Town winter-service departments clear footpaths, courtyards and ramps at night. Walking behind a blower puts the operator on ice, in thrown snow and under roof edges. They need a remote-controlled, tracked, two-stage snow blower that one person steers from a safe distance.

They buy by tender, so performance must be measurable. Their own workshops must be able to replace wear parts with hand tools, using standard sizes where these exist. It is a middle-priced product.

The machine passes yard gates, lives in a small shed, and meets road salt, wet snow, frozen lumps and uneven paving. Snow must be thrown ahead or to either side. Loss of radio contact must stop the tracks and the snow head. The electrical system is 24 V, to suit the depots' test equipment.

The maker has ordinary cutting, forming, welding, machining and painting shops, and suppliers for castings, forgings, mouldings, extrusions, gears, heat treatment, plating and electronics.

| Need | Target or limit |
|---|---|
| Yearly volume | 500 |
| Clearing width | 24 in (610 mm) |
| Snow depth in one pass | 500 mm |
| Throw | at least 10 m |
| Travel speed | at least 3 km/h |
| Slope, working | 10° |
| Shift | 4 h, with stops of 10 min at most |
| Head raised for travel | at least 140 mm |
| Paving edge that the lowered head rides over | 15 mm |
| Snow head stops after command | within 5 s |
| Gate width | 900 mm |
| Stored length x height, head and chute hood down | 1,500 x 1,100 mm |
| Mass | at most 225 kg |
| Air temperature | down to -20 °C |

# The design

**What the brief asks of the machine**

The head must cut 610 mm wide and the machine must pass a 900 mm gate. I plan on 188 kg, plus 10 kg of packed snow in the head. The hard cases are a turn on the spot, a jammed auger, and lifting the loaded head.

**1. Energy for a four-hour shift**

An all-battery machine averaging 2.2 kW needs 8.8 kWh. AGM batteries hold 240 Wh in 6.2 kg, so that is about 227 kg, more than the whole machine may weigh. Lithium would fit the mass but not a middle price. I choose a 212 cc petrol engine of 4.4 kW, which is refuelled in minutes. It drives the snow head by belt and an 800 W generator. Two 12 V, 20 Ah batteries in series cover the peaks.

**2. Steering by radio**

Mechanical or hydrostatic drive would need belts from the engine and actuators on every control. Two 24 V, 600 W gearmotors steer by their difference in speed.

- Speed: 3,000 / 40 = 75 rpm; 12 teeth x 65 mm gives 0.98 m/s, or 3.5 km/h.
- Torque: 1.9 N m x 40 x 0.75 = 57 N m rated at each sprocket, 92 peak.
- Slope: 198 kg x 9.81 x (sin 10° + 0.1 rolling) x 0.124 m / 2 = 33 N m.
- Turning on the spot: an estimated 53 N m on packed snow and 77 on concrete, or 57 and 83 at the 204 kg counted below, so turns on concrete must be short, and the motors' heating in long turns on snow must be measured before release.

Spring-applied brakes hold the machine when power goes.

**3. Tracks inside the cut**

The 130 mm tracks span 594 mm, so they run on cleared ground. The sprocket sits 212 mm high, which puts its gearmotor above the belly pan. The front idler, two rollers on a rocking bogie and a rear roller carry each lower run. The front idler slides to tension the track, and a second screw inside the frame sets its axle square.

Sprockets and idlers are sand-cast A356. A 16 mm web feeds the 22 mm teeth; 16 / 22 = 0.73, above the two thirds that I require.

**4. Raising the head without losing the belt**

With the engine fixed to the chassis, the belt's length would change as the head tilts. I put engine and head on one frame that pivots under the battery box. The price is about 89 kg to lift. With the centre of 87 kg an estimated 0.5 m ahead of the pivot, and 2 kg of skid shoes and 10 kg of snow at 0.8 m, the need is 87 x 9.81 x 0.5 + 12 x 9.81 x 0.8 = 521 N m. A self-locking 4 kN screw actuator has a lever of 235 mm at its worst end: 940 N m. A hydraulic cylinder would add a pump and oil for one short stroke.

The 60 mm stroke takes the scraper from 20 mm below the tracks to 160 above ground. The upper pin lies in 14 mm slots, so the head rests by its own weight and can ride up.

The scraper's edge points forward and alone would catch on a square step, so a skid shoe is bolted to each side plate ahead of it. The shoe's nose rises at 14° to 23 mm above the paving.

- Height: on flat paving the shoes hold the edge 3 mm up. On a 15 mm step it stands at 7.6 + 10 x 700 / 765 = 16.8 mm, and the slots allow 19 with the lift fully down.
- Push: with friction at 0.3, the climb takes 521 x 0.6 / (0.82 - 0.6 x 0.425) = 553 N. The tracks give 2 x 57 / 0.124 = 919 N, less 194 for rolling. On snow they may slip at that; at full speed the machine carries 95 J, and the climb takes 33.

**5. From engine to snow**

- Pulleys of 86 and 256 mm, about 80 and 250 at the belt's pitch line, give 3,600 x 80 / 250 = 1,150 rpm.
- The 290 mm impeller's tips then run at 17.5 m/s.
- A two-start worm and a 20-tooth bronze wheel turn the augers at 115 rpm.
- At full engine torque the augers get 36 x 10 x 0.75 = 270 N m.

Each of four auger sections has one M6 shear bolt of class 5.8: 20.1 mm² x 312 MPa x 19.9 mm = 125 N m. An electromagnetic clutch with a brake stops the head while the engine runs.

The gearcase has no stay to the housing, which leaves the snow's path open. Its reaction goes into both shafts, so the impeller shaft is quenched and tempered 42CrMo4. Its bending fatigue at the worm's pin hole isn't shown yet and must be worked out.

**6. Throw direction**

A toothed ring turns the chute through 180°, which meets the need to throw ahead or to either side. Its worm locks itself and is turned by a handwheel, 24 turns from side to side. A motor would let the operator stay away, but adds a drive, wiring and two outputs. I chose the handwheel for price, but it sends the operator back onto the ice and under the roof edges, so a gearmotor worked by radio must take its place before release. The deflector swings 50° and is clamped by a wing nut. Setting it takes the same walk, so an actuator worked by radio must replace the nut as well. Still to be worked out are the gearmotor's torque, mount and end switches, the actuator's stroke and brackets, a lead that follows the chute through its 180°, and the outputs and plugs for both.

**7. Hands, snow and belts**

The belt bay is closed by the frame sides, a pan, a rear wall and a guard that slides off to the right. Two capped holes in the wall let a socket reach the head's upper bolts.

**8. Wiring across the pivot**

The leads are clipped to a bar 108 mm from the pivot axis. Over 14.1° it moves only 27 mm. Leads to motors, actuator, clutch, engine and generator end in round plugs; the starter's heavy lead and the engine's earth end in ring lugs. The box holds the batteries, a 125 A main fuse, isolator, contactor, motor driver and control board. A lost radio link or the stop button drops every relay: brakes on, clutch open, engine stopped. After the stop button, a separate reset is needed before restarting.

**Making 500 a year**

- Chassis, lift frame, housing, guard and box: laser-cut and bent steel, 2 to 6 mm, with sawn tube; welded and powder coated. No form tools are needed.
- Auger flights and chute halves: pressed, because their curves can't be made on a brake.
- Drum and neck: rolled and seam welded.
- Sprockets, front idlers, gearcase halves and impeller pulley: sand-cast A356, then machined. The volume doesn't repay metal dies.
- Skid shoes: sawn and milled from 60 x 12 flat bar, which a depot's workshop can do too.
- Rollers, holders and crank pulley: turned from 6061-T6 bar.
- Sleeves, spacers and pins: turned from free-cutting steel and zinc plated.
- Worm: 16MnCr5, case hardened. Worm wheel and bushes: phosphor bronze.
- Chute slip ring and guides: acetal, laser-cut.
- Bought: engine, generator, clutch, gearmotors, actuator, tracks, belts, bearings, seals, batteries, switchgear, handwheel, hinges and fasteners.

**Assembly and service**

1. Weld and coat the frames.
2. Bolt in the gearmotors and key on the sprockets.
3. Build the track frames, bolt them on from below, then fit and tension the tracks.
4. On the bench, fit engine, generator and clutch to the lift frame.
5. Bolt scraper and skid shoes to the housing. Close the gearcase round its shafts, add impeller and augers, and slide the set into the housing from the front.
6. Bolt the head to the lift frame; fit chute, head belt and pan.
7. Hoist this unit into the chassis, screw in the pivot and pin the actuator.
8. Plug in the lower leads, fit the box, then the upper leads and belt guard.

Shear bolts, scraper, skid shoes and belts come off with hand tools. The slots of scraper and shoes take up 2 mm of wear.

**Check against the brief**

| Need | Verdict |
|---|---|
| 610 mm cut | met: the mouth is 610 wide between its side plates |
| 500 mm snow | to be tested: the mouth is high enough, with its lip about 570 above ground, but skid shoes, guard and axle bolts drag in the bank beside the cut |
| 10 m throw | to be tested |
| 3 km/h | met: 3.5 at rated motor speed |
| 10° slope | to be tested: climbing takes 33 of 57 N m, but the push into the snow comes on top; grip and stability also open |
| 4 h shift | to be tested, above all the battery charge |
| Head raised 140 mm | met: 160 |
| 15 mm edge | to be tested: the skid shoes lift the scraper's edge to 16.8, and the slots let it rise 19 with the lift fully down, 39 when just set down. The shoes must be tried on a square step before release; they leave about 3 mm of snow, and more where they ride on trodden snow |
| Stop in 5 s | to be tested |
| 900 mm gate | met: 782 over guard and axle bolts |
| Stored size | met: about 1,320 x 990 |
| 225 kg | 188 planned; a count by pieces suggests about 204; to be weighed |
| -20 °C and salt | to be tested |
| 24 V; hand tools and standard wear sizes | 24 V met; hand tools partly: belts, shear bolts, scraper, skid shoes and tracks need no more, but pressed bushes and bearings would need a press, so the handbook must name a common screw puller or draw bolt, turned by a spanner, for every seat, and each must still be tried there before release; tracks, scraper, skid shoes and flights are special sizes |
| Stop on lost radio | provided; to be tested |
| Work from a safe distance | not met: tracks, head and lift are worked by radio, but chute and deflector are set by hand at the machine |
| Middle price | not costed; parts and labour must be priced before release |

The model still has the handwheel and the wing nut; the chute's gearmotor and the deflector's actuator are not in it yet.

Weak spots, all still open:

- The operator must stop and walk up to turn the chute or tilt the deflector.
- Both motors at rated load draw 62 A against the generator's 28; the batteries cover that for 35 minutes at the very most (20 Ah / 34 A), and for less at such a current or in the cold. The mean current over a shift must be worked out; if it exceeds the generator's, a larger one is needed, with a regulator, fuse and leads to match, as the present regulator passes only 30 A.
- Axle bolts stand up to 47 mm outside the cut, the guard 125 mm and the skid shoes with their bolts 21 mm, so the shoes run in any bank, the axle bolts brush one over about 60 mm high, and the guard, with the arm under it, one over about 390. Their drag must be measured in 500 mm of snow, and sloped plates put ahead of them if it holds the tracks back.
- Two jammed sections on one side hold 250 N m before their bolts go; three or more that jam together can stall the engine at 270 with no bolt broken. Shafts and gearcase are sized for blowing, not for running at that torque; they must be checked at 270 N m and strengthened, or a torque limiter added to the drive.
- Lift height and straight travel are judged by eye; neither has a sensor. The buyer must be asked whether that will do at night.
- A single slab that stands up between the skid shoes still meets the scraper's edge and can stop the machine. A sprung scraper that gives way must be designed for this.

design.py (build123d, millimetres) builds the pieces and their assembly, and ends with product, the parts list, where each made piece names the folder of its shop programs. Its other words: bodies: what moves as one, the first standing still; joins: how the copies of a body hold; joints: a tree, each at 0 in the pose drawn; loops: pins that close a linkage; couples: gears, screws, belts and cables; cables: drawn only; order: each copy with the way it comes from, and how far; show: about six seconds of the product at work; comes_out: pulls right out; yearly: how many are made in a year; spec: the ratings, loads, sizes and flows of such a product; drives: what moves each axis; tools: tool points with their payload. Part 1 of 5:

FILE: design.py
"""Remote-controlled tracked two-stage snow blower, 24 inch.

x points to the machine's left, y rearward, z up. Sizes on the lifting frame hold with that frame level.
"""
import functools
from math import acos, asin, atan2, cos, degrees, hypot, pi, radians, sin, sqrt, tan

from build123d import *


# ---------------------------------------------------------------- sizes

SHEET, PLATE = 2, 4
CLEAR = {4: 4.5, 5: 5.5, 6: 6.6, 8: 9, 10: 11, 12: 13, 16: 16.5}  # bolt holes
SEAT_6004, SEAT_6203, BEARING_W = 42, 40, 12  # ball bearings 6004-2RS C3 and 6203-2RS
SEAT_ROOM, SLEEVE_D = 0.5, 26  # one seat of each wheel is so much deeper: the sleeve's shoulder alone spaces the bearings
BUSH_BORE, BUSH_D, BUSH_L, BUSH_FLANGE_D, BUSH_FLANGE_T = 20, 26, 17, 32, 3
BUSH_PRESS, BEARING_PRESS = 0.06, 0.02  # interference of the bushes, and of the outer rings that turn (N7)
SHAFT_D = 19.92  # runs in the bushes, which close by 0.03 when pressed in
DRAFT = 2
KEY_17, KEY_20, KEY_25 = (5, 3, 2.3), (6, 3.5, 2.8), (8, 4, 3.3)  # DIN 6885: width, depth in the shaft, depth in the hub
BIG_PIN, DOWEL, SMALL_PIN = 6, 5, 4  # ISO 8752
WELD_NUT = {8: (14, 6.5, 10.5), 10: (17, 8, 12.5)}  # DIN 929: across flats, height, hole for the collar

# Tracks
TRACK_X, TRACK_W, TRACK_PITCH, TRACK_PITCHES = 232, 130, 65, 32
CARCASS_T, TREAD_H, RIB_W, RIB_H, FIRST_LUG_Y = 12, 12, 24, 3, 521
TREAD_LUG = [(14, -11), (23, -26), (37, -25), (38, -12), (49, 0), (63, 7), (62, 22), (45, 21), (30, 8), (14, 2)]
BAR_H, BAR_FOOT, BAR_TOP, HORN_H, HORN_X = 14, 38, 26, 21, (15, 28)  # drive bars and guide horns
SPROCKET_Y, SPROCKET_Z, SPROCKET_TEETH, IDLER_TEETH = 1035, 212, 12, 8
TOOTH_H, TOOTH_TIP, TOOTH_ROOT, TOOTH_W = 20, 13, 25, 22
WHEEL_WEB = 16  # the cast teeth are fed from the hub through this web
SPROCKET_HUB_D, SPROCKET_HUB_L, SPROCKET_BORE, WINDOW_D, WINDOW_R, WINDOWS = 56, 36, 25, 48, 64, 3
IDLER_HUB_D, IDLER_HUB_L = 60, 48
ROLLER_D, ROLLER_L, ROLLER_RIM, ROLLER_WAIST, ROLLER_DISH = 104, 104, 20, 52, 4
RUN_Z = TREAD_H + CARCASS_T
ROLLER_Z = RUN_Z + ROLLER_D / 2
REAR_AXLE_Y, BOGIE_Y, BOGIE_Z, BOGIE_ARM, BOGIE_T, BOGIE_SWING = 1232, 827, 94, 105, 6, 2
CHANNEL_W, CHANNEL_TOP, CHANNEL_FOOT, CHANNEL_Y = 140, 120, 46, (540, 1215)
CROSS_TUBE_Y, CHANNEL_BOLT_OFF, CHANNEL_BOLT_Z = (622, 1085), 36, 85  # the channels are bolted on either side of two cross tubes
CHANNEL_BOLT_Y = [y + s * CHANNEL_BOLT_OFF for y in CROSS_TUBE_Y for s in (-1, 1)]
# The axle bolts clamp sleeves and bearings, and are tightened to 80 N m only (25 kN), with thread lock
AXLE, SPACER_D, BOGIE_TUBE_WALL, BOGIE_GAP, TAKE_UP = 16, 25, 4, 1.5, (-10, 40)
BRIDGE_W, BRIDGE_H, BRIDGE_L = 54, 18, 68
EYE_L, TENSION_SLOPE, TENSION_LUG_AT, TENSION_ROD_L = 25, 10, 125, 150
INNER_LUG_AT, INNER_ROD_L = 64, 80  # a second tensioner, inside the inner cheek, sets the idler's axle square

# Chassis
CHASSIS_X = TRACK_X - CHANNEL_W / 2
CHASSIS_IN = CHASSIS_X - PLATE
FENDER_FRONT, FENDER_SLOPE, FENDER_L, FENDER_W = (440, 278), 22.5, 520, 66
PAN = [(600, 124), (1205, 124), (1205, 270), (1120, 478)]
TUBE, TUBE_WALL, VENT_D, ACTUATOR_TUBE_Y = 40, 2, 5, 900
MOTOR_PCD, MOTOR_SNOUT_D, MOTOR_BOLT_ANGLES = 100, 60, (45, 135, 225, 315)

# Lift
PIVOT_Y, PIVOT_Z = 960, 440
LIFT_ANGLE, LIFT_RANGE = 3.2, (-5.5, 8.6)  # at its lowest the scraper is 20 under the tracks
FLOAT, FLOAT_SLOPE = 14, 30  # the actuator's upper pin lies in slots, so that the head rides 40 up over the ground
CABLE_BAR_Y, CABLE_BAR_Z, CABLE_BAR_W = 860, 400, 30
BAR_CLIPS = {"earth": (-126, 8), "starter": (-96, 8), "clutch": (-62, 6), "generator": (0, 8), "engine": (50, 6)}  # place and diameter of each lead
LIFT_X, DECK_Z, DECK_BEND_Y, TAIL_SLOPE, TAIL_L = 148, 396, 700, 18, 200
LIFT_TUBE_Y, LUG_REACH, LUG_T, LUG_GAP, PIN_D = 646, 27, 6, 26, 12
PIVOT_TUBE_D, HEAD_BOLT_X, HEAD_BOLT_Z, HEAD_TAB = 35, 126, (102, 340), 18

# Housing
MOUTH_W, HEAD_TOP, HEAD_FOOT, HEAD_FRONT, FLARE_L, FLARE_ANGLE, LIP_H = 610, 594, 24, -12, 14, 20, 13
TOP_L, FACET_L, FACET_ANGLE, TOE = 102, 118, 22.5, (94, 76)
HEEL_Z, HEEL_ANGLE = 74, 42
SKID_HOLE_Y, SKID_HOLE_Z = (115, 189), 49
SHOE_Y, SHOE_Z, SHOE_T = (45, 140, 195, 222), (29, 5, 14, 65), 12  # nose, sole from and to, tail; heights of nose, sole, tail and top
SCRAPER_SPAN, SCRAPER_EAR_H, SCRAPER_EAR_BOLT, SCRAPER_BOLT_AT, SCRAPER_BOLT_X = (-20, 28), 48, (2, 25), 15, (-240, -80, 80, 240)
SCRAPER_SLIDE = 2  # all its holes are slots, to take up wear
AUGER_Y, AUGER_Z, AUGER_D, AUGER_ANGLE = 160, 174, 280, 52
HOLDER_D, HOLDER_L, HOLDER_T, HOLDER_PCD, HOLDER_ANGLES = 110, 20, 6, 80, (90, 210, 330)
DRUM_D, DRUM_SEAM, NECK_SEAM, BULKHEAD_Y, BULKHEAD_Z = 304, 270, 180, 464, (78, 410)
NECK_BORE, NECK_TOP, NECK_FLANGE_D, NECK_FLANGE_T, SHELF_Z = 124, 476, 152, 5, 433

# Augers, gearcase and impeller
SECTION_L, SECTION_START, HUB_TUBE_D, HUB_TUBE_BORE, SHEAR_BOLT_AT, SHEAR_HOLE = 119, 43, 28, 20.25, 40, 6.2
FLIGHT_T, FLIGHT_RISE, FLIGHT_SPAN, FLIGHT_TEETH, FLIGHT_NOTCH, FLIGHT_STEP = 3, 50, 210, 7, 17, 5
FLIGHT_WINDOW = [(0, 58, 36), (48, 56, 22)]
GUSSET_R, GUSSET_SPAN = 80, (4.9, 32)  # behind each flight's spoke
MODULE, LEAD_ANGLE, WORM_STARTS, WHEEL_TEETH, WORM_OFFSET = 4, 12, 2, 20, 60
WHEEL_KEY_Z, WHEEL_BACKLASH = (-16, 16), 0.3
WHEEL_RIM_D, HOB_R = 92, 23  # the wheel is throated: its teeth wrap round the worm, on the pitch radius of a slightly larger hob
WHEEL_W, WHEEL_HUB_L, WORM_SPAN, WORM_HUB_D, WORM_END, WORM_PIN_AT = 20, 32, 24, 29, 38, 31
CASE_W, CASE_NOSE, CASE_TAIL, CASE_FLANGE_T, CASE_BOSS_T, SEAL_D, SEAL_W, SEAL_LIP = 41, -57, 79, 7, 12, 35, 7, 3
CASE_BOLTS = [(-40, -47), (40, -47), (58, 22), (40, 98), (-38, 98), (-58, 22)]
CASE_DOWELS = [(-50, 37), (18, 99.5)]
FILLER_AT, FILLER_TOP, FILLER_D, FILLER_TAP, FILLER_PROUD = (-16, 14), 103, 10, 12, 2.5  # the grease filler on top of the right half, M10 x 1
THRUST_W, END_PLAY, WHEEL_ROOM_D, WORM_ROOM_D, THRUST_SLOT = 10, 0.2, 96, 52, (6, 40, 18)
IMPELLER_Z = AUGER_Z + WORM_OFFSET
IMPELLER_D, IMPELLER_BACK_Y, IMPELLER_HUB_D, IMPELLER_HUB_L, IMPELLER_T, BLADES = 290, 455, 32, 82, 3, 3
IMPELLER_PINS, BLADE_TO_PIN = (58, 72), 30
REAR_HOLDER_D, REAR_HOLDER_L, REAR_HOLDER_T, REAR_HOLDER_PCD, JOURNAL_D = 88, 16, 6, 70, 17

# Engine and belts
CRANK_X, ENGINE_Y, CRANK_H, ENGINE_FOOT_T, CYLINDER_Y, CYLINDER_TILT = -62, 585, 106, 14, 75, 22
CRANK_Z = DECK_Z + CRANK_H
ENGINE_FEET = [(x, y) for x in (-66, 96) for y in (21, 101)]  # GX200 foot pattern, 162 x 80
ENGINE_PCD, GENERATOR_PCD, FACE_BOLT_ANGLES = 92, 110, (45, 135, 225, 315)  # SAE J609 flange A on the engine
GENERATOR_X, GENERATOR_Y, GENERATOR_D, GENERATOR_FLANGE_D, GENERATOR_L, GENERATOR_SLIDE = -342, 583, 120, 136, 125, 12
GENERATOR_PLATE_T, ARM_X = 6, (-386, 40)  # the plate is welded to the deck, and to a square tube that reaches out under the generator
ENGINE_HOIST, CLUTCH_LEAD_X, CLUTCH_LEAD_HOLE = 32, -232, 18  # the engine comes in from behind, so far above the deck
BELT_W, BELT_H, BELT_ANGLE, GROOVE_DEPTH = 13, 8, 38, 12
HEAD_BELT_Y, GENERATOR_BELT_Y = 502, 560
BIG_PULLEY_D, CLUTCH_PULLEY_D, BELT_IDLER_D, CRANK_PULLEY_D, GENERATOR_PULLEY_D = 256, 86, 60, 90, 70
PULLEY_W, BIG_HUB_D, BIG_HUB_SPAN = 20, 48, (-15, 28)
BELT_IDLER_AT, BELT_IDLER_W, BELT_IDLER_SLIDE = (-87, 388), 18, (-14, 21)  # on the back of the slack run; it takes up 37 mm of belt
PULLEY_PAN_Z, PULLEY_PAN_TAIL, PULLEY_PAN_BOLTS = (80, 106), (512, (590, 173)), [(-90, 95), (90, 95)]
BAY_WALL_Y, ACCESS_D = 593, 25  # a wall shuts the pulley bay from behind; a socket reaches the head's upper bolts through it
CLUTCH_SPAN = (497, 548)  # its hub is sunk into its pulley, which keeps the end bolt 9 from the guard
TORQUE_PIN_R, TORQUE_PIN_D, TORQUE_PIN_Y, TORQUE_PLAY = 90, 14, 540, 1.5  # the fork of the clutch's field rides loose on this pin
GUARD_Y, GUARD_R, GUARD_DEPTH, GUARD_OPEN_X, GENERATOR_PLATE_R = 476, 88, 112, -140, 80
GUARD_FOOT_Z, GUARD_SEAT_L, GUARD_NOTCH_ANGLE = 400, 50, 36
SKIRT_T, SKIRT_KNEE_Z, SKIRT_ANGLE = 3, 474, 33  # the guard's end is closed from face to plate, and passes behind the chute ring down to the deck
STAY_X, STAY_BOLT_Y, GUARD_TAB_X, GUARD_TAB_Y = -322, (552, 657), -95, 558

# Chute
CHUTE_X, CHUTE_Y, CHUTE_AZIMUTH, CHUTE_H, CHUTE_BORE, CHUTE_HALF = 86, 394, 68, 503, 132, 54
SLIP_T, RING_T, RING_TEETH, RING_SECTOR, ROOT_GAP = 2, 5, 48, (-3, 27), 0.18
RING_Z = NECK_TOP + SLIP_T
KEEPER_R, KEEPER_ANGLES, KEEPER_SPREAD, GUIDE_T = 84, (2, 122, 242), 20, 8  # the keepers lie under the ring
CHUTE_WORM_D, CHUTE_WORM_L, CRANK_SHAFT_D, BRACKET_T, HANDWHEEL_D, WORM_PLAY = 48, 48, 12, 4, 100, 0.5
COLLAR_L = 40
CHUTE_WORM_X = CHUTE_X + (MODULE * RING_TEETH + CHUTE_WORM_D) / 2
CHUTE_WORM_Z = RING_Z + RING_T / 2
DEFLECTOR_L, DEFLECTOR_TILT, DEFLECTOR_SWING, SLOT_R, SLOT_START, CLAMP_HOLE = 202, 12, 50, 98, -24, 8.5
TOOL_ALONG, TOOL_ABOVE, CLIP_SCREW_X = 62, 24, (-45, 40)

# Box
BOX_X, BOX_Y, BOX_Z = 267, (888, 1100), (485, 720)
LID_HINGE_X, LID_HINGE_Y, LID_SWING = 163, 916, 145
HINGE_L, HINGE_LEAF, HINGE_KNUCKLE, HINGE_HOLES = 62, 23, 7, ((-22, 15), (22, 15))
BOX_BOLTS = [(s * 188, y) for s in (1, -1) for y in (1020, 1072)]
BATTERY, BATTERY_Y, BATTERY_BAR_Y, TIE_BOLT_X, TIE_TUBE_D, TIE_TUBE_WALL = (181, 77, 167), 962, 972, 218, 14, 2.5
FOAM_T, FOAM_FITTED, POST_H, POST_TAP, TERMINAL_FUSE_T = 8, 5.5, 4, 10, 12
SEAL_STRIP_W, SEAL_STRIP_T, SEAL_FITTED, LEDGE_FRONT = 12, 6.4, 4.6, 33  # the lid shuts on foam strips on a ledge; the front strip lies under the slit at the hinges
GLANDS = [(-57, 1025), (-19, 1025), (19, 1025), (57, 1025), (-38, 1072), (38, 1072), (-140, 1018)]
BOX_DRAINS, BUSBAR_AT = [(s * 240, 905) for s in (1, -1)], (-100, 1048)
BOARD, BOARD_T, BOARD_AT, BOARD_INSET, STANDOFF_L = (170, 100), 1.6, (0, 610), 5, 8
PLUG_SERIES = {"MSTB": (5.08, 8.6, 12, 10), "XH": (2.5, 5.8, 7, 2)}  # pitch, depth and height of the socket, how far the plug stands out
BOARD_PLUGS = {"supply": ("MSTB", 4, (76, -26), 90), "lift": ("MSTB", 4, (-19, -42), 0), "engine": ("MSTB", 4, (19, -42), 0), "clutch": ("MSTB", 4, (57, -42), 0),
               "contactor": ("XH", 2, (76, 26), 90), "stop": ("MSTB", 4, (58, 42), 0), "receiver": ("XH", 3, (-62, 42), 0),
               "driver": ("XH", 4, (-76, -26), 90)}  # series, ways, place, angle
PLUG_CODES = {"supply": (0, 1), "lift": (0, 2), "engine": (0, 3), "clutch": (1, 2), "stop": (1, 3)}  # the ways with a coding rib: no plug goes into another's socket
ROUND_PLUGS, SOCKET_L, RING_FROM = {12: (15, 40), 23: (27, 60)}, 12, 4  # M12 x 1 and M23 x 1 connectors on the units: diameter and length
LEAD_Z, LEAD_D, LEAD_CLIP_X, LEAD_CLIP_TAB = 525, 8, (45, 120), 14  # the generator's lead on the back
DRIVER_AT, DRIVER_HOLES = (-180, 620), [(x, z) for x in (-48, 48) for z in (-38, 38)]
STOP_AT, RESET_AT, VENT_AT, ISOLATOR_AT, ANTENNA_AT, LID_SCREW_Z = (112, 672), (164, 672), (215, 672), (112, 560), (-250, 672), 704
REGULATOR_AT, REGULATOR_HOLES, HOOD_Z = (210, 552), ((-42, 0), (42, 0)), 604
CONTACTOR_Y, CONTACTOR_Z = 1059, (535, 584)
FUSE_AT, FUSE_HOLES, RECEIVER_AT, RECEIVER_HOLES = (135, 1048), (-30, 30), (1035, 675), (-27, 27)

# Sizes worked out from those above
HEAD_BACK = HEAD_FRONT + TOP_L + FACET_L * sum(cos(radians(FACET_ANGLE * k)) for k in (1, 2, 3))
HEEL_Y = HEAD_BACK - (HEEL_Z - HEAD_FOOT) / tan(radians(HEEL_ANGLE))
FRAME_Y = BULKHEAD_Y + PLATE
PLATE_FRONT = GENERATOR_Y - GENERATOR_PLATE_T
WHEEL_D = MODULE / cos(radians(LEAD_ANGLE)) * WHEEL_TEETH
WORM_LEAD = round(pi * WHEEL_D / WHEEL_TEETH * WORM_STARTS, 2)
WORM_D = round(2 * WORM_OFFSET - WHEEL_D, 1)
THROAT_AT = WHEEL_D / 2 + MODULE + HOB_R
CHUTE_WORM_LEAD = round(pi * MODULE, 3)
WORM_FRONT_SEAT = -WORM_SPAN - END_PLAY - BUSH_FLANGE_T
WORM_REAR_SEAT = WORM_END + THRUST_W + BUSH_FLANGE_T
WHEEL_SEAT = WHEEL_HUB_L / 2 + END_PLAY / 2 + BUSH_FLANGE_T
SHAFT_FRONT, SHAFT_SHOULDER, SHAFT_END = -44, FRAME_Y - AUGER_Y, HEAD_BELT_Y + BIG_HUB_SPAN[1] - 1 - AUGER_Y
AUGER_SHAFT_L = MOUTH_W - 2
SECTION_X = [s * (SECTION_START + SECTION_L * k) for s in (1, -1) for k in (0.5, 1.5)]
BOGIE_IN = CHANNEL_W / 2 + BOGIE_GAP
CHANNEL_IN = CHANNEL_W / 2 - PLATE
ROLLER_SPAN = ROLLER_L - 2 * ROLLER_DISH
PIVOT_TUBE_L = 2 * (CHASSIS_IN - BUSH_FLANGE_T - END_PLAY)

# ---------------------------------------------------------------- sketches and features

X, Y, Z = Vector(1, 0, 0), Vector(0, 1, 0), Vector(0, 0, 1)
CUT, KEEP = Mode.SUBTRACT, Mode.INTERSECT
piece = functools.cache


def polar(r, angle, about=(0, 0)):
    return (about[0] + r * cos(radians(angle)), about[1] + r * sin(radians(angle)))


def about(centre, offsets):
    return [(centre[0] + a, centre[1] + b) for a, b in offsets]


def on(point, z_dir, x_dir=None):
    """A place at point whose z runs along z_dir."""
    return Location(Plane(origin=Vector(point), z_dir=Vector(z_dir), **({} if x_dir is None else {"x_dir": Vector(x_dir)})))


def outline(*corners):
    """A polygon of corners (x, y) or (x, y, radius)."""
    if sum(a[0] * b[1] - a[1] * b[0] for a, b in zip(corners, corners[1:] + corners[:1])) < 0:
        corners = corners[::-1]
    with BuildSketch() as sketch:
        Polygon(*[c[:2] for c in corners], align=None)
        for radius in sorted({c[2] for c in corners if c[2:]}):
            fillet([sketch.vertices().sort_by_distance((*c[:2], 0))[0] for c in corners if c[2:] == (radius,)], radius)
    return sketch.sketch


def strip(corners, t):
    """The section of a bent sheet that lies to the left of the corners; the inner radius is one thickness."""
    ways = [atan2(b[1] - a[1], b[0] - a[0]) for a, b in zip(corners, corners[1:])]
    near, far = [], []
    for corner, before, after in zip(corners, ways[:1] + ways, ways + ways[-1:]):
        turn = (after - before + pi) % (2 * pi) - pi
        radii = [(), ()] if abs(turn) < 1e-9 else [(2 * t,), (t,)][::1 if turn > 0 else -1]
        near.append((*corner, *radii[0]))
        far.append((*polar(t / cos(turn / 2), degrees(before + turn / 2) + 90, corner), *radii[1]))
    return outline(*near, *far[::-1])


def tangents(wheels):
    """The outward direction of each straight run of a belt round wheels (x, y, radius), counter-clockwise."""
    return [degrees(atan2(b[1] - a[1], b[0] - a[0]) + asin((a[2] - b[2]) / hypot(b[0] - a[0], b[1] - a[1]))) - 90
            for a, b in zip(wheels, wheels[1:] + wheels[:1])]


def wrap(*wheels, grow=0):
    """All that a belt round the wheels encloses; a wheel with a negative radius presses on its back."""
    ways = tangents(wheels)
    with BuildSketch() as sketch:
        with BuildLine():
            for k, wheel in enumerate(wheels):
                following, r = wheels[(k + 1) % len(wheels)], wheel[2] + grow
                CenterArc(wheel[:2], abs(r), ways[k - 1] + 180 * (r < 0), (ways[k] - ways[k - 1]) % 360 - 360 * (r < 0))
                Line(polar(r, ways[k], wheel), polar(following[2] + grow, ways[k], following))
        make_face()
    return sketch.sketch


def arc_band(r0, r1, start, end):
    """The part of a ring between two angles."""
    with BuildSketch() as sketch:
        with BuildLine():
            CenterArc((0, 0), r1, start, end - start)
            Line(polar(r1, end), polar(r0, end))
            CenterArc((0, 0), r0, end, start - end)
            Line(polar(r0, start), polar(r1, start))
        make_face()
    return sketch.sketch


def pad(sketch, z0, z1, plane=Plane.XY, mode=Mode.ADD, taper=0):
    """Extrudes a sketch on a plane from one height to another."""
    extrude(plane.offset(z0) * sketch, abs(z1 - z0), dir=plane.z_dir * (1 if z1 > z0 else -1), taper=taper, mode=mode)


def disc(d, *centres):
    with BuildSketch() as sketch:
        with Locations(*centres or [(0, 0)]):
            Circle(d / 2)
    return sketch.sketch


def slot(a, b, width):
    return wrap((*a, width / 2), (*b, width / 2))


def block(xs, ys, zs, r=0, mode=Mode.ADD, at=Location()):
    """A box between limits, with all edges rounded by r."""
    with BuildPart(mode=Mode.PRIVATE) as box:
        with Locations((sum(xs) / 2, sum(ys) / 2, sum(zs) / 2)):
            Box(*(abs(b - a) for a, b in (xs, ys, zs)))
        if r:
            fillet(box.edges(), r)
    add(at * box.part, mode=mode)


def rod(a, b, d, mode=Mode.ADD, at=Location()):
    """A cylinder from a to b."""
    way = Vector(b) - Vector(a)
    with Locations(at * on(a, way)):
        Cylinder(d / 2, way.length, align=(Align.CENTER, Align.CENTER, Align.MIN), mode=mode)


def holes(d, *centres, plane=Plane.XY, span=(-1, 20)):
    pad(disc(d, *centres), *span, plane, CUT)


def spin(profile, mode=Mode.ADD, at=Location()):
    """Revolves a profile of (radius, z) corners about z."""
    revolve(at * (Plane.XZ * outline(*profile)), Axis(at), mode=mode)


def flange(a, b, leg, t, angle=90, rounds=(0, 0)):
    """Bends a leg up from the edge a-b of a web that lies to its left, from z = 0 to t (down, if the angle is negative)."""
    way = Vector(b[0] - a[0], b[1] - a[1])
    out, up = way.normalized().cross(Z), Z * (1 if angle > 0 else -1)
    centre, turn = Vector(*a, t / 2) + up * 1.5 * t, radians(abs(angle))
    side = Plane(centre, -up, (-up).cross(out))
    extrude(side * arc_band(t, 2 * t, 0, abs(angle)), way.length, dir=way.normalized())
    inward, along = up * cos(turn) - out * sin(turn), out * cos(turn) + up * sin(turn)
    face = Plane(centre - inward * 2 * t, way.normalized(), way.normalized().cross(along))
    tip = [(x, leg, *([r] if r else [])) for x, r in zip((0, way.length), rounds)]
    extrude(face * outline((0, 0), (way.length, 0), *tip[::-1]), t, dir=inward)


def keyway(bore, key, z0, z1, side=1):
    """A DIN 6885 keyway in a hub, toward +x (or -x)."""
    width, _, depth = key
    block((0, side * (bore / 2 + depth)), (-width / 2, width / 2), (z0, z1), mode=CUT)


def key_seat(d, key, z0, z1, side=1):
    """A DIN 6885 key seat in a shaft, toward +x (or -x)."""
    width, depth, _ = key
    pad(slot((0, z0 + width / 2), (0, z1 - width / 2), width), side * (d / 2 - depth), side * d, Plane.YZ, CUT)


def involute_gap(teeth, module, angle, play, pressure=20, shift=0):
    """The two flanks of a tooth gap as a hob leaves it that stands back by shift, centred on angle, each as points from root to tip."""
    r, slope, inv = module * teeth / 2, radians(pressure), lambda a: tan(a) - a
    root, width, tip = r - 1.25 * MODULE + shift, pi * module / 4 + play / 2 - shift * tan(slope), 0.25 * MODULE
    corner = width - (r - root - tip) * tan(slope) - tip / cos(slope)
    centres = [(hypot(root + tip, run), atan2(run, root + tip) - (run - corner) / r) for run in (k * MODULE / 40 for k in range(200))]

    def half(s):
        reach = [turn + acos(min((s * s + c * c - tip * tip) / (2 * s * c), 1)) for c, turn in centres if abs(s - c) < tip + 1e-6]
        return degrees(max(reach + [width / r + inv(acos(r * cos(slope) / s)) - inv(slope) if s > r * cos(slope) else 0]))

    return [[polar(root + f * MODULE, angle + side * half(root + f * MODULE)) for f in (0, 0.05, 0.15, 0.35, 0.6, 0.9, 1.25, 1.6, 1.95, 2.3)] for side in (-1, 1)]


def tooth_gaps(teeth, module, numbers, play, pressure=20, shift=0):
    """The gaps of a gear, to be cut from its blank; tooth 0 is centred on +x."""
    with BuildSketch() as sketch:
        for angle in (360 / teeth * (k + 0.5) for k in numbers):
            first, second = involute_gap(teeth, module, angle, play, pressure, shift)
            with BuildLine():
                Spline(*first)
                Polyline(first[-1], polar(module * teeth / 2 + 2 * MODULE + shift, angle), second[-1])
                Spline(*second[::-1])
                Line(second[0], first[0])
            make_face()
    return sketch.sketch


def worm_groove(pitch_d, lead, starts):
    """The axial section of a worm's groove: root radius, width there, outer radius."""
    return pitch_d / 2 - 1.2 * MODULE, round(lead / starts / 2 - 2.4 * MODULE * tan(radians(20)) + 0.4, 1), pitch_d / 2 + MODULE


def cut_worm(pitch_d, lead, starts, z0, z1, left):
    """Cuts a worm's grooves between two heights; one of them passes +x at z = 0."""
    root, floor, top = worm_groove(pitch_d, lead, starts)
    mouth = floor / 2 + (top + 0.5 - root) * tan(radians(20))
    section = Plane.XZ * outline((root, -floor / 2), (top + 0.5, -mouth), (top + 0.5, mouth), (root, floor / 2))
    turn = Solid.sweep(section.face(), Edge.make_helix(lead, lead, pitch_d / 2, lefthand=left), is_frenet=True)
    for start in range(starts):
        for k in range(int((z0 - mouth) // lead), int((z1 + mouth) // lead) + 1):
            add(Pos(0, 0, k * lead) * Rot(0, 0, 360 * start / starts) * turn, mode=CUT)


def sleeve(d, bore, length, edge=0.5):
    """The profile of a plain sleeve with its edges broken."""
    r, b = d / 2, bore / 2
    return [(b + edge, 0), (r - edge, 0), (r, edge), (r, length - edge), (r - edge, length), (b + edge, length), (b, length - edge), (b, edge)]


def turned(profile):
    with BuildPart() as part:
        spin(profile)
    return part.part


def mirrored(shape, plane=Plane.XY):
    with BuildPart() as part:
        add(mirror(shape, plane, mode=Mode.PRIVATE))
    return part.part


# ---------------------------------------------------------------- standard parts

HEXAGON = {4: (7, 2.8, 3.2, 5), 5: (8, 3.5, 4.7, 6.2), 6: (10, 4, 5.2, 7), 8: (13, 5.3, 6.8, 9.2), 10: (16, 6.4, 8.4, 11.4),
           12: (18, 7.5, 10.8, 14.4), 16: (24, 10, 14.8, 19.6)}  # across flats, head, nut, lock nut
WASHER = {5: (5.3, 10, 1), 6: (6.4, 12, 1.6), 8: (8.4, 16, 1.6), 10: (10.5, 20, 2), 12: (13, 24, 2.5), 16: (17, 30, 3)}
LOCK_WASHER = {6: (6.4, 11, 0.7), 8: (8.4, 15, 0.8), 10: (10.5, 18, 0.9), 12: (13, 20.5, 1), 16: (17, 26, 1.2)}  # DIN 6798 A


def hexagon(flats, z0, z1):
    corner = flats / sqrt(3)
    edge = (corner - flats / 2) * 0.8
    with BuildPart(mode=Mode.PRIVATE) as part:
        pad(outline(*[polar(corner, 60 * k) for k in range(6)]), z0, z1)
        spin([(0, z0), (flats / 2 - 0.1, z0), (corner + 0.1, z0 + edge), (corner + 0.1, z1 - edge), (flats / 2 - 0.1, z1), (0, z1)], KEEP)
    add(part.part)


def shank(d, length):
    spin([(0, 0), (d / 2, 0), (d / 2, 0.6 - length), (d / 2 - 0.6, -length), (0, -length)])


@piece
def make_bolt(d, length):
    with BuildPart() as part:
        hexagon(HEXAGON[d][0], 0, HEXAGON[d][1])
        shank(d, length)
    return part.part


@piece
def make_nut(d, height=None):
    with BuildPart() as part:
        hexagon(HEXAGON[d][0], 0, height or HEXAGON[d][2])
        holes(d, (0, 0))
    return part.part


@piece
def make_lock_nut(d):
    flats, _, nut, total = HEXAGON[d]
    with BuildPart() as part:
        hexagon(flats, 0, nut)
        spin([(0, nut), (flats * 0.47, nut), (flats * 0.4, total), (0, total)])
        holes(d, (0, 0))
    return part.part


@piece
def make_wing_nut(d):
    with BuildPart() as part:
        spin([(0, 0), (d, 0), (0.8 * d, 1.3 * d), (0, 1.3 * d)])
        pad(outline((-0.8 * d, 0.45 * d), (0.8 * d, 0.45 * d), (2.5 * d, 2.3 * d), (1.7 * d, 2.6 * d), (0.55 * d, 1.3 * d), (-0.55 * d, 1.3 * d),
                    (-1.7 * d, 2.6 * d), (-2.5 * d, 2.3 * d)), -0.2 * d, 0.2 * d, Plane.XZ)
        holes(d, (0, 0))
    return part.part


@piece
def make_ring(bore, d, t):
    """Washers, seals and the rings of bearings."""
    return turned([(bore / 2, 0), (d / 2, 0), (d / 2, t), (bore / 2, t)])


@piece
def make_cap_screw(d, length):
    with BuildPart() as part:
        r = {5: 4.25, 6: 5}[d]
        spin([(0, 0), (r, 0), (r, 0.9 * d), (0.9 * r, d), (0, d)])
        shank(d, length)
        pad(outline(*[polar((d - 1) / sqrt(3), 60 * k) for k in range(6)]), 0.45 * d, d, mode=CUT)
    return part.part


@piece
def make_button_screw(d, length):
    r, high, key = {4: (3.8, 2.2, 2.5), 5: (4.75, 2.75, 3), 6: (5.25, 3.3, 4), 8: (7, 4.4, 5)}[d]
    with BuildPart() as part:
        spin([(0, 0), (r, 0), (r, 0.25 * high, 0.2 * high), (0.45 * r + 0.6, high), (0, high)])
        shank(d, length)
        pad(outline(*[polar(key / sqrt(3), 60 * k) for k in range(6)]), 0.3 * high, high, mode=CUT)
    return part.part


@piece
def make_pan_screw():
    with BuildPart() as part:
        spin([(0, 0), (2.8, 0), (2.8, 1.1), (1.6, 2.4), (0, 2.4)])
        shank(3, 6)
    return part.part


CLINCH = {5: (6.4, 8.7, 2), 6: (8.7, 11, 4)}  # hole, body, height


@piece
def make_clinch_nut(d):
    hole, body, high = CLINCH[d]
    return turned([(d / 2, -0.9), (hole / 2, -0.9), (hole / 2, 0), (body / 2, 0), (body / 2, high), (d / 2, high)])


@piece
def make_weld_nut(d):
    flats, high, hole = WELD_NUT[d]
    with BuildPart() as part:
        pad(outline(*[polar(flats / sqrt(3), 60 * k + 30) for k in range(6)]), 0, high)
        pad(disc(hole - 0.1), -1, 0)
        holes(d, (0, 0))
    return part.part


@piece
def make_gland():
    with BuildPart() as part:
        hexagon(19, 0, 3.5)
        spin([(0, -8), (8, -8), (8, 0), (7.6, 0), (7.6, 5.5), (10.6, 5.5), (10.6, 19), (7.6, 25), (0, 25)])
        holes(10, (0, 0), span=(-9, 26))
    return part.part


@piece
def make_e_clip():
    with BuildPart() as part:
        pad(disc(18.5), 0, 1.1)
        holes(9, (0, 0))
        pad(outline((0, 3.9), (0, -3.9), (10, -4.5), (10, 4.5)), -1, 2, mode=CUT)
    return part.part


@piece
def make_threaded_rod(length):
    with BuildPart() as part:
        shank(10, length)
    return part.part


@piece
def make_filler_plug():
    """DIN 906, from its top downward."""
    with BuildPart() as part:
        shank(FILLER_D, 8)
        pad(outline(*[polar(5 / sqrt(3), 60 * k) for k in range(6)]), -4, 0, mode=CUT)
    return part.part


def round_nose(d, play):
    """The flat is the key."""
    with BuildSketch() as sketch:
        Circle(d / 2 - 2 - play)
        with Locations((d / 2 - 3 - play, 0)):
            Rectangle(d, d, align=(Align.MIN, Align.CENTER), mode=CUT)
    return sketch.sketch


def round_socket(d, at):
    """The threaded socket of a bought unit; z points out of the unit."""
    rod((0, 0, -2), (0, 0, SOCKET_L), d, at=at)
    pad(round_nose(d, 0), 2, SOCKET_L, Plane(at), CUT)


@piece
def make_round_plug(d):
    """It stands on the unit's face."""
    r, length = ROUND_PLUGS[d][0] / 2, ROUND_PLUGS[d][1]
    with BuildPart() as part:
        spin([(d / 2, RING_FROM), (r, RING_FROM), (r, 18), (r - 1, 18), (r - 1, length - 10), (r - 3, length), (0, length), (0, SOCKET_L), (d / 2, SOCKET_L)])
        pad(round_nose(d, 0.1), 3, SOCKET_L)
    return part.part


@piece
def make_roll_pin(d, length):
    return turned([(d * 0.3, -length / 2), (d / 2 - 0.4, -length / 2), (d / 2, 1 - length / 2), (d / 2, length / 2 - 1), (d / 2 - 0.4, length / 2), (d * 0.3, length / 2)])


@piece
def make_key(width, high, length):
    """DIN 6885 A; it stands on x = 0 and runs along z."""
    with BuildPart() as part:
        pad(slot((0, (width - length) / 2), (0, (length - width) / 2), width), 0, high, Plane.YZ)
    return part.part


# ---------------------------------------------------------------- tracks


def pitch_radius(teeth):
    return teeth * TRACK_PITCH / 2 / pi


IDLER_Z = RUN_Z + pitch_radius(IDLER_TEETH) - CARCASS_T / 2


def track_wheels(idler_y):
    return [(idler_y, IDLER_Z, pitch_radius(IDLER_TEETH)), (REAR_AXLE_Y, ROLLER_Z, (ROLLER_D + CARCASS_T) / 2),
            (SPROCKET_Y, SPROCKET_Z, pitch_radius(SPROCKET_TEETH))]


def track_stretches(idler_y):
    """Each wheel with the direction in which the track meets it, the arc on it and the straight run after it."""
    wheels = track_wheels(idler_y)
    ways = tangents(wheels)
    return [(a, ways[k - 1], radians((ways[k] - ways[k - 1]) % 360) * a[2], sqrt((b[0] - a[0]) ** 2 + (b[1] - a[1]) ** 2 - (b[2] - a[2]) ** 2))
            for k, (a, b) in enumerate(zip(wheels, wheels[1:] + wheels[:1]))]


def taut_idler_y(y=470):
    """Where the front idler stands when the track is taut."""
    for _ in range(12):
        y += (sum(s[2] + s[3] for s in track_stretches(y)) - TRACK_PITCHES * TRACK_PITCH) / 2
    return y


IDLER_Y = taut_idler_y()


def track_lugs():
    """For each pitch: its point on the pitch line, the outward direction, and the wheel that it lies on (or None)."""
    stretches = track_stretches(IDLER_Y)
    front, way = stretches[0][:2]
    s = ((polar(front[2], way, front)[0] - FIRST_LUG_Y) / sin(radians(way))) % TRACK_PITCH
    lugs = []
    for k, (wheel, way, arc, run) in enumerate(stretches):
        while s < arc + run:
            angle = way + degrees(min(s, arc) / wheel[2])
            lugs.append((polar(max(s - arc, 0), angle + 90, polar(wheel[2], angle, wheel)), angle, k if s < arc else None))
            s += TRACK_PITCH
        s -= arc + run
    return lugs


def wheel_turn(k, teeth):
    """The angle of a tooth of that wheel, half a pitch from a drive bar."""
    return next(angle for _, angle, wheel in track_lugs() if wheel == k) + 180 / teeth


@piece
def make_track():
    wheels, half = track_wheels(IDLER_Y), CARCASS_T / 2
    with BuildPart() as lugs:
        pad(outline(*TREAD_LUG), half - 1, half + TREAD_H, taper=9)
        pad(outline(*TREAD_LUG), -1, half - 1)
        mirror(about=Plane.YZ)
        for high, top, spans in ((BAR_H, BAR_TOP, [(-HORN_X[0], HORN_X[0])]), (HORN_H, BAR_TOP - 10, [HORN_X, (-HORN_X[1], -HORN_X[0])])):
            for span in spans:
                pad(outline((-BAR_FOOT / 2, 1), (-BAR_FOOT / 2, -half), (-top / 2, -half - high), (top / 2, -half - high), (BAR_FOOT / 2, -half), (BAR_FOOT / 2, 1)), *span, Plane.YZ)
    with BuildPart() as part:
        pad(wrap(*wheels, grow=half), -TRACK_W / 2, TRACK_W / 2, Plane.YZ)
        pad(wrap(*wheels, grow=half + RIB_H), -RIB_W / 2, RIB_W / 2, Plane.YZ)
        pad(wrap(*wheels, grow=-half), -TRACK_W, TRACK_W, Plane.YZ, CUT)
        add([on((0, *point), (0, *polar(1, angle)), X) * solid for point, angle, _ in track_lugs() for solid in lugs.solids()])
        pad(wrap(*wheels, grow=half + TREAD_H), -TRACK_W, TRACK_W, Plane.YZ, KEEP)
    return part.part


def toothed_half(teeth, hub_d, hub_l, runs_on_bars=False):
    """One side of a cast track wheel, from the parting up. A wheel on the ground has a round rim between its teeth, which rolls on the drive bars."""
    tip = pitch_radius(teeth) - CARCASS_T / 2
    root = tip - TOOTH_H
    flanks = [(root, -TOOTH_ROOT / 2), (sqrt(tip ** 2 - TOOTH_TIP ** 2 / 4), -TOOTH_TIP / 2)]
    flanks += [(x, -y) for x, y in flanks[::-1]]
    corners = [polar(hypot(x, y), 360 * k / teeth + degrees(atan2(y, x))) for k in range(teeth) for x, y in flanks]
    with BuildPart() as part:
        pad(outline(*corners), 0, TOOTH_W / 2, taper=DRAFT)
        if runs_on_bars:
            pad(disc(2 * (tip - BAR_H) - 0.1), 0, TOOTH_W / 2, taper=DRAFT)
        spin([(0, WHEEL_WEB / 2), (root - 12, WHEEL_WEB / 2, 3), (root - 8, TOOTH_W / 2 + 1), (0, TOOTH_W / 2 + 1)], CUT)
        spin([(0, 0), (hub_d / 2 + 6, 0), (hub_d / 2 + 6, WHEEL_WEB / 2), (hub_d / 2 + 1, WHEEL_WEB / 2, 4), (hub_d / 2, hub_l / 2), (0, hub_l / 2)])
    return part.part


@piece
def sprocket_casting():
    with BuildPart() as part:
        add(toothed_half(SPROCKET_TEETH, SPROCKET_HUB_D, SPROCKET_HUB_L))
        for k in range(WINDOWS):
            at = Rot(0, 0, 360 * k / WINDOWS) * Pos(WINDOW_R, 0)
            spin([(0, 0), (WINDOW_D / 2 + 12, 0), (WINDOW_D / 2 + 8, TOOTH_W / 2), (0, TOOTH_W / 2)], at=at)
            spin([(0, 0), (WINDOW_D / 2, 0), (WINDOW_D / 2 + 1, TOOTH_W), (0, TOOTH_W)], CUT, at)
            pad(outline((0, -5), (WINDOW_R + 30, -5), (WINDOW_R + 30, 5), (0, 5)), 0, TOOTH_W / 2, Plane(Rot(0, 0, 360 * (k + 0.5) / WINDOWS)), taper=8)
        mirror(about=Plane.XY)
    return part.part


@piece
def idler_casting():
    with BuildPart() as part:
        add(toothed_half(IDLER_TEETH, IDLER_HUB_D, IDLER_HUB_L, runs_on_bars=True))
        mirror(about=Plane.XY)
    return part.part


def bore_profile(d, z0, z1, edge=0.5):
    return [(0, z0), (d / 2 + edge, z0), (d / 2, z0 + edge), (d / 2, z1 - edge), (d / 2 + edge, z1), (0, z1)]


def bearing_bore(span, room):
    """Half the bore of a wheel with a 6004 bearing at each end, from the face inward."""
    r, z = (SEAT_6004 - BEARING_PRESS) / 2, span / 2
    return [(r + 0.5, z), (r, z - 0.5), (r, z - BEARING_W - room), (SEAT_6004 / 2 - 3, z - BEARING_W - room)]


def both_ends(half, other=None):
    return half + [(r, -z) for r, z in (other or half)[::-1]]


@piece
def make_sprocket():
    with BuildPart() as part:
        add(sprocket_casting())
        spin(bore_profile(SPROCKET_BORE, -SPROCKET_HUB_L / 2, SPROCKET_HUB_L / 2), CUT)
        keyway(SPROCKET_BORE, KEY_25, -SPROCKET_HUB_L, SPROCKET_HUB_L)
    return part.part


@piece
def make_front_idler():
    with BuildPart() as part:
        add(idler_casting())
        spin(both_ends(*[[(0, IDLER_HUB_L / 2)] + bearing_bore(IDLER_HUB_L, room) for room in (0, SEAT_ROOM)]), CUT)
    return part.part


def roller_profile():
    r, z = ROLLER_D / 2, ROLLER_L / 2
    outside = [(r - 7, z - ROLLER_DISH), (r - 4, z), (r - 1.5, z), (r, z - 1.5), (r, z - ROLLER_RIM), (ROLLER_WAIST / 2, z - ROLLER_RIM)]
    return both_ends(*[bearing_bore(ROLLER_SPAN, room)[::-1] + outside for room in (0, SEAT_ROOM)])


def wheel_sleeve_profile(span):
    """The sleeve inside a wheel: two 20 mm bearing seats and the shoulder between them."""
    z = span / 2 - 0.3
    return both_ends([(CLEAR[AXLE] / 2, z), (9.5, z), (10, z - 0.5), (10, span / 2 - BEARING_W), (SLEEVE_D / 2, span / 2 - BEARING_W)])


def bogie_bush_profile():
    top = BOGIE_GAP + BOGIE_T + 0.4
    return [(CLEAR[AXLE] / 2, 0), (15, 0), (15, BOGIE_GAP), (11, BOGIE_GAP), (11, top - 0.5), (10.5, top), (CLEAR[AXLE] / 2, top)]


SPACERS = {"Idler spacer": (SPACER_D, CLEAR[AXLE], CHANNEL_IN - IDLER_HUB_L / 2), "Rear spacer": (SPACER_D, CLEAR[AXLE], CHANNEL_IN - ROLLER_SPAN / 2),
           "Bogie spacer": (SPACER_D, CLEAR[AXLE], BOGIE_IN - ROLLER_SPAN / 2), "Tension eye": (SPACER_D, CLEAR[AXLE], EYE_L),
           "Inner tension eye": (SPACER_D, CLEAR[AXLE], CHANNEL_IN - IDLER_HUB_L / 2),
           "Pulley spacer": (22, JOURNAL_D + 0.25, HEAD_BELT_Y + BIG_HUB_SPAN[0] - FRAME_Y - BEARING_W),
           "Belt idler spacer": (18, 10.5, HEAD_BELT_Y - BELT_IDLER_W / 2 - FRAME_Y), "Torque spacer": (TORQUE_PIN_D, 8.5, PLATE_FRONT - TORQUE_PIN_Y),
           "Handwheel collar": (22, CRANK_SHAFT_D + 0.2, COLLAR_L)}


@piece
def make_spacer(name):
    return turned(sleeve(*SPACERS[name]))


@piece
def make_roller():
    return turned(roller_profile())


@piece
def make_roller_sleeve():
    return turned(wheel_sleeve_profile(ROLLER_SPAN))


@piece
def make_idler_sleeve():
    return turned(wheel_sleeve_profile(IDLER_HUB_L))


@piece
def make_bogie_bush():
    return turned(bogie_bush_profile())


@piece
def make_bogie_tube():
    with BuildPart() as part:
        pad(disc(SPACER_D), 0, 2 * CHANNEL_IN)
        holes(SPACER_D - 2 * BOGIE_TUBE_WALL, (0, 0), span=(0, 2 * CHANNEL_IN))
    return part.part


@piece
def make_bogie_plate():
    drop = ROLLER_Z - BOGIE_Z
    with BuildPart() as part:
        pad(wrap((0, 0, 21), (BOGIE_ARM, drop, 18)), 0, BOGIE_T)
        mirror(about=Plane.YZ)
        holes(22.3, (0, 0))
        holes(CLEAR[AXLE], (BOGIE_ARM, drop), (-BOGIE_ARM, drop))
    return part.part


@piece
def make_track_channel():
    half, (y0, y1), bend_z = CHANNEL_W / 2, CHANNEL_Y, CHANNEL_TOP - 2 * PLATE
    nose, notch_r = round(IDLER_Y) + TAKE_UP[0] - 24, SPACER_D / 2 + 1.5
    notch_z = ROLLER_Z + BOGIE_ARM * sin(radians(BOGIE_SWING)) - 1.5
    cheek = outline((nose, IDLER_Z + 22, 18), (nose, IDLER_Z - 30, 18), (y0 - 20, CHANNEL_FOOT), (REAR_AXLE_Y + 27, CHANNEL_FOOT, 24),
                    (REAR_AXLE_Y + 27, bend_z - 6, 24), (y1, bend_z - 6), (y1, bend_z), (y0, bend_z), (y0, bend_z - 4), (y0 - 6, bend_z - 4), (y0 - 6, IDLER_Z + 22, 3))
    with BuildPart() as part:
        pad(strip([(half, bend_z - 2), (half, CHANNEL_TOP), (-half, CHANNEL_TOP), (-half, bend_z - 2)], PLATE), -y0, -y1, Plane.XZ)
        for s in (1, -1):
            pad(cheek, s * half, s * CHANNEL_IN, Plane.YZ)
        through = dict(plane=Plane.YZ, span=(-CHANNEL_W, CHANNEL_W))
        holes(CLEAR[AXLE], (BOGIE_Y, BOGIE_Z), (REAR_AXLE_Y, ROLLER_Z), **through)
        pad(slot(*[(round(IDLER_Y) + y, IDLER_Z) for y in TAKE_UP], CLEAR[AXLE]), -CHANNEL_W, CHANNEL_W, Plane.YZ, CUT)
        for y in (BOGIE_Y - BOGIE_ARM, BOGIE_Y + BOGIE_ARM):
            pad(slot((y, 0), (y, notch_z), 2 * notch_r), -CHANNEL_W, CHANNEL_W, Plane.YZ, CUT)
        for y in (BOGIE_Y - BOGIE_ARM, BOGIE_Y + BOGIE_ARM, REAR_AXLE_Y):
            for s in (1, -1):
                block((s * (ROLLER_L / 2 - ROLLER_RIM - 2), s * (ROLLER_L / 2 + 1.5)), (y - 44, y + 44), (bend_z, CHANNEL_TOP + 1), mode=CUT)
        block((-15, 15), (y0, round(IDLER_Y) + TAKE_UP[1] + pitch_radius(IDLER_TEETH) - 3), (bend_z, CHANNEL_TOP + 1), mode=CUT)
        block((-17, 17), (SPROCKET_Y - 84, SPROCKET_Y + 84), (bend_z, CHANNEL_TOP + 1), mode=CUT)
        holes(CLEAR[10], *[(y, CHANNEL_BOLT_Z) for y in CHANNEL_BOLT_Y], plane=Plane.YZ, span=(-CHANNEL_W, 0))
    return part.part


@piece
def make_right_track_channel():
    return mirrored(make_track_channel(), Plane.YZ)

@piece
def make_bridge():
    half = BRIDGE_W / 2
    with BuildPart() as part:
        pad(strip([(half, 0), (half, BRIDGE_H), (-half, BRIDGE_H), (-half, 0)], SHEET), 0, BRIDGE_L, Plane.XZ)
    return part.part


TENSION_ROD_X = WASHER[AXLE][2] + EYE_L / 2


@piece
def make_tension_lug():
    with BuildPart() as part:
        pad(outline((0, -14), (TENSION_ROD_X + 13, -14, 12), (TENSION_ROD_X + 13, 14, 12), (0, 14)), 0, LUG_T)
        holes(CLEAR[10], (TENSION_ROD_X, 0))
    return part.part


# ---------------------------------------------------------------- chassis and lift (sides lie flat: x along the machine, y up)

MOTOR_BOLTS = [polar(MOTOR_PCD / 2, a, (SPROCKET_Y, SPROCKET_Z)) for a in MOTOR_BOLT_ANGLES]


@piece
def make_left_chassis_side():
    front = polar(2 * PLATE, FENDER_SLOPE - 90, FENDER_FRONT)
    top, seat_z = polar(FENDER_L, FENDER_SLOPE, front), BOX_Z[0] - 2 * PLATE
    seat = (BOX_Y[1], seat_z), (PIVOT_Y - 16, seat_z)
    with BuildPart() as part:
        pad(outline(front, (front[0] + 30, 200, 20), (540, 130, 20), (560, 118), (568, 64, 8), (676, 64, 8), (686, 122, 8), (976, 122, 8), (986, 64, 8),
                    (1182, 64, 8), (1213, 122, 20), (1213, 272, 20), (1124, seat_z - 5, 6), (seat[0][0], seat_z - 5), *seat,
                    (seat[1][0], seat_z - 10), (top[0] + 2, top[1] - 5), top), 0, PLATE)
        flange(top, front, FENDER_W - 2 * PLATE, PLATE, rounds=(4, 26))
        flange(*seat, 40, PLATE, rounds=(4, 4))
        holes(CLEAR[10], *[(y, CHANNEL_BOLT_Z) for y in CHANNEL_BOLT_Y])
        holes(CLEAR[12] - 0.7, (PIVOT_Y, PIVOT_Z))
        holes(MOTOR_SNOUT_D + 0.4, (SPROCKET_Y, SPROCKET_Z))
        holes(CLEAR[8], *MOTOR_BOLTS)
        for x, y in BOX_BOLTS[:2]:
            rod((y, seat_z, x - CHASSIS_IN), (y, BOX_Z[0], x - CHASSIS_IN), CLEAR[8], CUT)
    return part.part


@piece
def make_right_chassis_side():
    return mirrored(make_left_chassis_side())


@piece
def make_belly_pan():
    with BuildPart() as part:
        pad(strip(PAN, SHEET), -CHASSIS_IN, CHASSIS_IN, Plane.YZ)
        holes(12, (-100, 760), (100, 760), (0, 1150), span=(PAN[0][1] - 1, PAN[0][1] + 5))  # drains
    return part.part


def square_tube(length, vented=True):
    with BuildPart() as part:
        with BuildSketch():
            RectangleRounded(TUBE, TUBE, 2 * TUBE_WALL)
            RectangleRounded(TUBE - 2 * TUBE_WALL, TUBE - 2 * TUBE_WALL, TUBE_WALL, mode=CUT)
        extrude(amount=length / 2, both=True)
        if vented:
            rod((0, 0, length / 4), (TUBE, 0, length / 4), VENT_D, CUT)
    return part.part


@piece
def make_chassis_tube():
    return square_tube(2 * CHASSIS_IN)


@piece
def make_lift_tube():
    return square_tube(2 * (LIFT_X - PLATE))


@piece
def make_generator_arm():
    return square_tube(ARM_X[1] - ARM_X[0], vented=False)


@piece
def make_tube_plug():
    inside = TUBE - 2 * TUBE_WALL + 0.06
    with BuildPart() as part:
        for size, r, z0, z1, mode in ((TUBE, 2 * TUBE_WALL, 0, 3, Mode.ADD), (inside, TUBE_WALL, -14, 0, Mode.ADD), (inside - 4, 1, -14, 0, CUT)):
            pad(outline(*[(sx * size / 2, sy * size / 2, r) for sx, sy in ((1, 1), (-1, 1), (-1, -1), (1, -1))]), z0, z1, mode=mode)
    return part.part


@piece
def make_actuator_lug():
    """It straddles its tube, and is welded to both side walls."""
    inner, outer, foot = TUBE / 2 + 0.1, TUBE / 2 + 9, -LUG_REACH - 30
    half = [(inner, -LUG_REACH), (inner, foot), (outer, foot, 3), (outer, -LUG_REACH, 10), (13, 15, 14)]
    with BuildPart() as part:
        pad(outline(*half, *[(-x, *rest) for x, *rest in half[::-1]]), 0, LUG_T)
        holes(PIN_D + 0.2, (0, 0))
    return part.part


@piece
def make_float_lug():
    """x forward, y down. The slot runs toward the actuator's foot; the head's weight holds the pin at its near end."""
    far = polar(FLOAT, 180 - FLOAT_SLOPE)
    with BuildPart() as part:
        add(make_actuator_lug())
        pad(wrap((*far, 15), (-14, -LUG_REACH + 16, 14), (0, 0, 15)), 0, LUG_T)
        pad(slot((0, 0), far, PIN_D + 0.2), -1, LUG_T + 1, mode=CUT)
    return part.part


PIN_GRIP = LUG_GAP + 2 * LUG_T + 0.6
PIN_HEAD_D, CLIP_GROOVE_D, CLIP_GROOVE_W = 18, 9, 1.3  # DIN 6799


def headed_pin(d, z0, z1, head):
    """The profile of a pin from z0 to z1, with its head below."""
    r = PIN_HEAD_D / 2
    return [(0, z0 - head), (r - 0.5, z0 - head), (r, z0 - head + 0.5), (r, z0), (d / 2, z0), (d / 2, z1 - 1), (d / 2 - 1, z1), (0, z1)]


def actuator_pin_profile():
    return headed_pin(PIN_D - 0.1, 0, PIN_GRIP + 5, 3)


@piece
def make_actuator_pin():
    with BuildPart() as part:
        spin(actuator_pin_profile())
        spin([(CLIP_GROOVE_D / 2, PIN_GRIP), (PIN_D, PIN_GRIP), (PIN_D, PIN_GRIP + CLIP_GROOVE_W), (CLIP_GROOVE_D / 2, PIN_GRIP + CLIP_GROOVE_W)], CUT)
    return part.part


TAIL = [(DECK_BEND_Y, DECK_Z - PLATE), polar(TAIL_L, TAIL_SLOPE, (DECK_BEND_Y, DECK_Z - PLATE))]


@piece
def make_left_lift_side():
    y, top, (low, high) = FRAME_Y + 2 * PLATE, DECK_Z - PLATE, HEAD_BOLT_Z
    front, relief = FRAME_Y + SHEET, HEAD_TAB + PLATE  # between the tabs the side runs on to the bulkhead, and keeps fingers from the pulley
    above = lambda z: [(front, z + relief), (y + SHEET, z + relief), (y + SHEET, z + HEAD_TAB), (y, z + HEAD_TAB)]
    below = lambda z: [(y, z - HEAD_TAB), (y + SHEET, z - HEAD_TAB), (y + SHEET, z - relief), (front, z - relief)]
    with BuildPart() as part:
        pad(outline((y, low - HEAD_TAB), (510, low - HEAD_TAB, 15), (690, 300, 60), (PIVOT_Y + 12, PIVOT_Z - 26), (PIVOT_Y, PIVOT_Z + 27), TAIL[1], (*TAIL[0], 2 * PLATE),
                    (front, top), *above(high), *below(high), *above(low)), 0, PLATE)
        pad(disc(58, (PIVOT_Y, PIVOT_Z)), 0, PLATE)
        holes(PIVOT_TUBE_D + 0.2, (PIVOT_Y, PIVOT_Z))
        for z in HEAD_BOLT_Z:
            flange((y, z + HEAD_TAB), (y, z - HEAD_TAB), 30, PLATE, -90, (4, 4))
            rod((FRAME_Y, z, HEAD_BOLT_X - LIFT_X + PLATE), (y, z, HEAD_BOLT_X - LIFT_X + PLATE), CLEAR[10], CUT)
    return part.part


@piece
def make_right_lift_side():
    return mirrored(make_left_lift_side())


@piece
def make_engine_deck():
    y = DECK_BEND_Y - 2 * PLATE * tan(radians(TAIL_SLOPE / 2))
    tails, front = ((LIFT_X, 100), (-134, -LIFT_X)), FRAME_Y + SHEET
    with BuildPart() as part:
        pad(outline((-LIFT_X, front), (-134, front), (-134, 532, 6), (70, 532, 6), (70, front), (LIFT_X, front),
                    (LIFT_X, y), (tails[0][1], y), (tails[0][1], y - 4), (tails[0][1] - 5, y - 4), (tails[0][1] - 5, y - 1), (tails[1][0], y - 1),
                    (tails[1][0], y), (-LIFT_X, y)), 0, PLATE)
        for a, b in tails:
            flange((a, y), (b, y), TAIL_L - 6, PLATE, TAIL_SLOPE, (4, 4))
        holes(CLEAR[8], *[(CRANK_X + x, ENGINE_Y + y) for x, y in ENGINE_FEET])
    return part.part


BAR_CLIP_SCREWS = [(x + LEAD_CLIP_TAB, CABLE_BAR_Y) for x, _ in BAR_CLIPS.values()]


@piece
def make_cable_bar():
    """It carries the leads of the lifting frame close to its pivot."""
    y0, y1, low = CABLE_BAR_Y - CABLE_BAR_W / 2, CABLE_BAR_Y + CABLE_BAR_W / 2, CABLE_BAR_Z - 14
    with BuildPart() as part:
        pad(strip([(y1, low), (y1, CABLE_BAR_Z), (y0, CABLE_BAR_Z), (y0, low)], SHEET), PLATE - LIFT_X, LIFT_X - PLATE, Plane.YZ)
        holes(CLINCH[5][0], *BAR_CLIP_SCREWS, span=(CABLE_BAR_Z - SHEET, CABLE_BAR_Z))
    return part.part


def pivot_tube_profile():
    z, r = PIVOT_TUBE_L / 2, BUSH_D / 2
    return both_ends([(12.5, z - BUSH_L), (r, z - BUSH_L), (r, z - 0.5), (r + 0.5, z), (PIVOT_TUBE_D / 2, z)])


@piece
def make_pivot_tube():
    return turned(pivot_tube_profile())


PIVOT_TAP, TAP_RUN_OUT = 28, 5


def tapped_end(d, z, depth):
    """The corners of a tapped hole in the upper end of a shaft, from its mouth to the axis."""
    core = {8: 6.8, 12: 10.3}[d] / 2
    return [(d / 2, z), (d / 2, z - depth), (core, z - depth), (core, z - depth - TAP_RUN_OUT), (0, z - depth - TAP_RUN_OUT)]


def pivot_shaft_profile():
    return both_ends(tapped_end(12, CHASSIS_IN, PIVOT_TAP)[::-1] + [(SHAFT_D / 2 - 1, CHASSIS_IN), (SHAFT_D / 2, CHASSIS_IN - 1)])


@piece
def make_pivot_shaft():
    return turned(pivot_shaft_profile())


def bush_profile():
    r, b = (BUSH_D + BUSH_PRESS) / 2, BUSH_BORE / 2
    return [(b + 0.5, -BUSH_FLANGE_T), (BUSH_FLANGE_D / 2, -BUSH_FLANGE_T), (BUSH_FLANGE_D / 2, 0), (r, 0), (r, BUSH_L - BUSH_FLANGE_T - 1),
            (r - 0.4, BUSH_L - BUSH_FLANGE_T), (b + 0.5, BUSH_L - BUSH_FLANGE_T), (b, BUSH_L - BUSH_FLANGE_T - 0.5), (b, 0.5 - BUSH_FLANGE_T)]


@piece
def make_bush():
    return turned(bush_profile())


@piece
def make_end_washer():
    with BuildPart() as part:
        pad(disc(34), 0, PLATE)
        holes(CLEAR[8], (0, 0))
    return part.part


# ---------------------------------------------------------------- housing

CROWN = [(HEAD_FRONT + TOP_L, HEAD_TOP)]
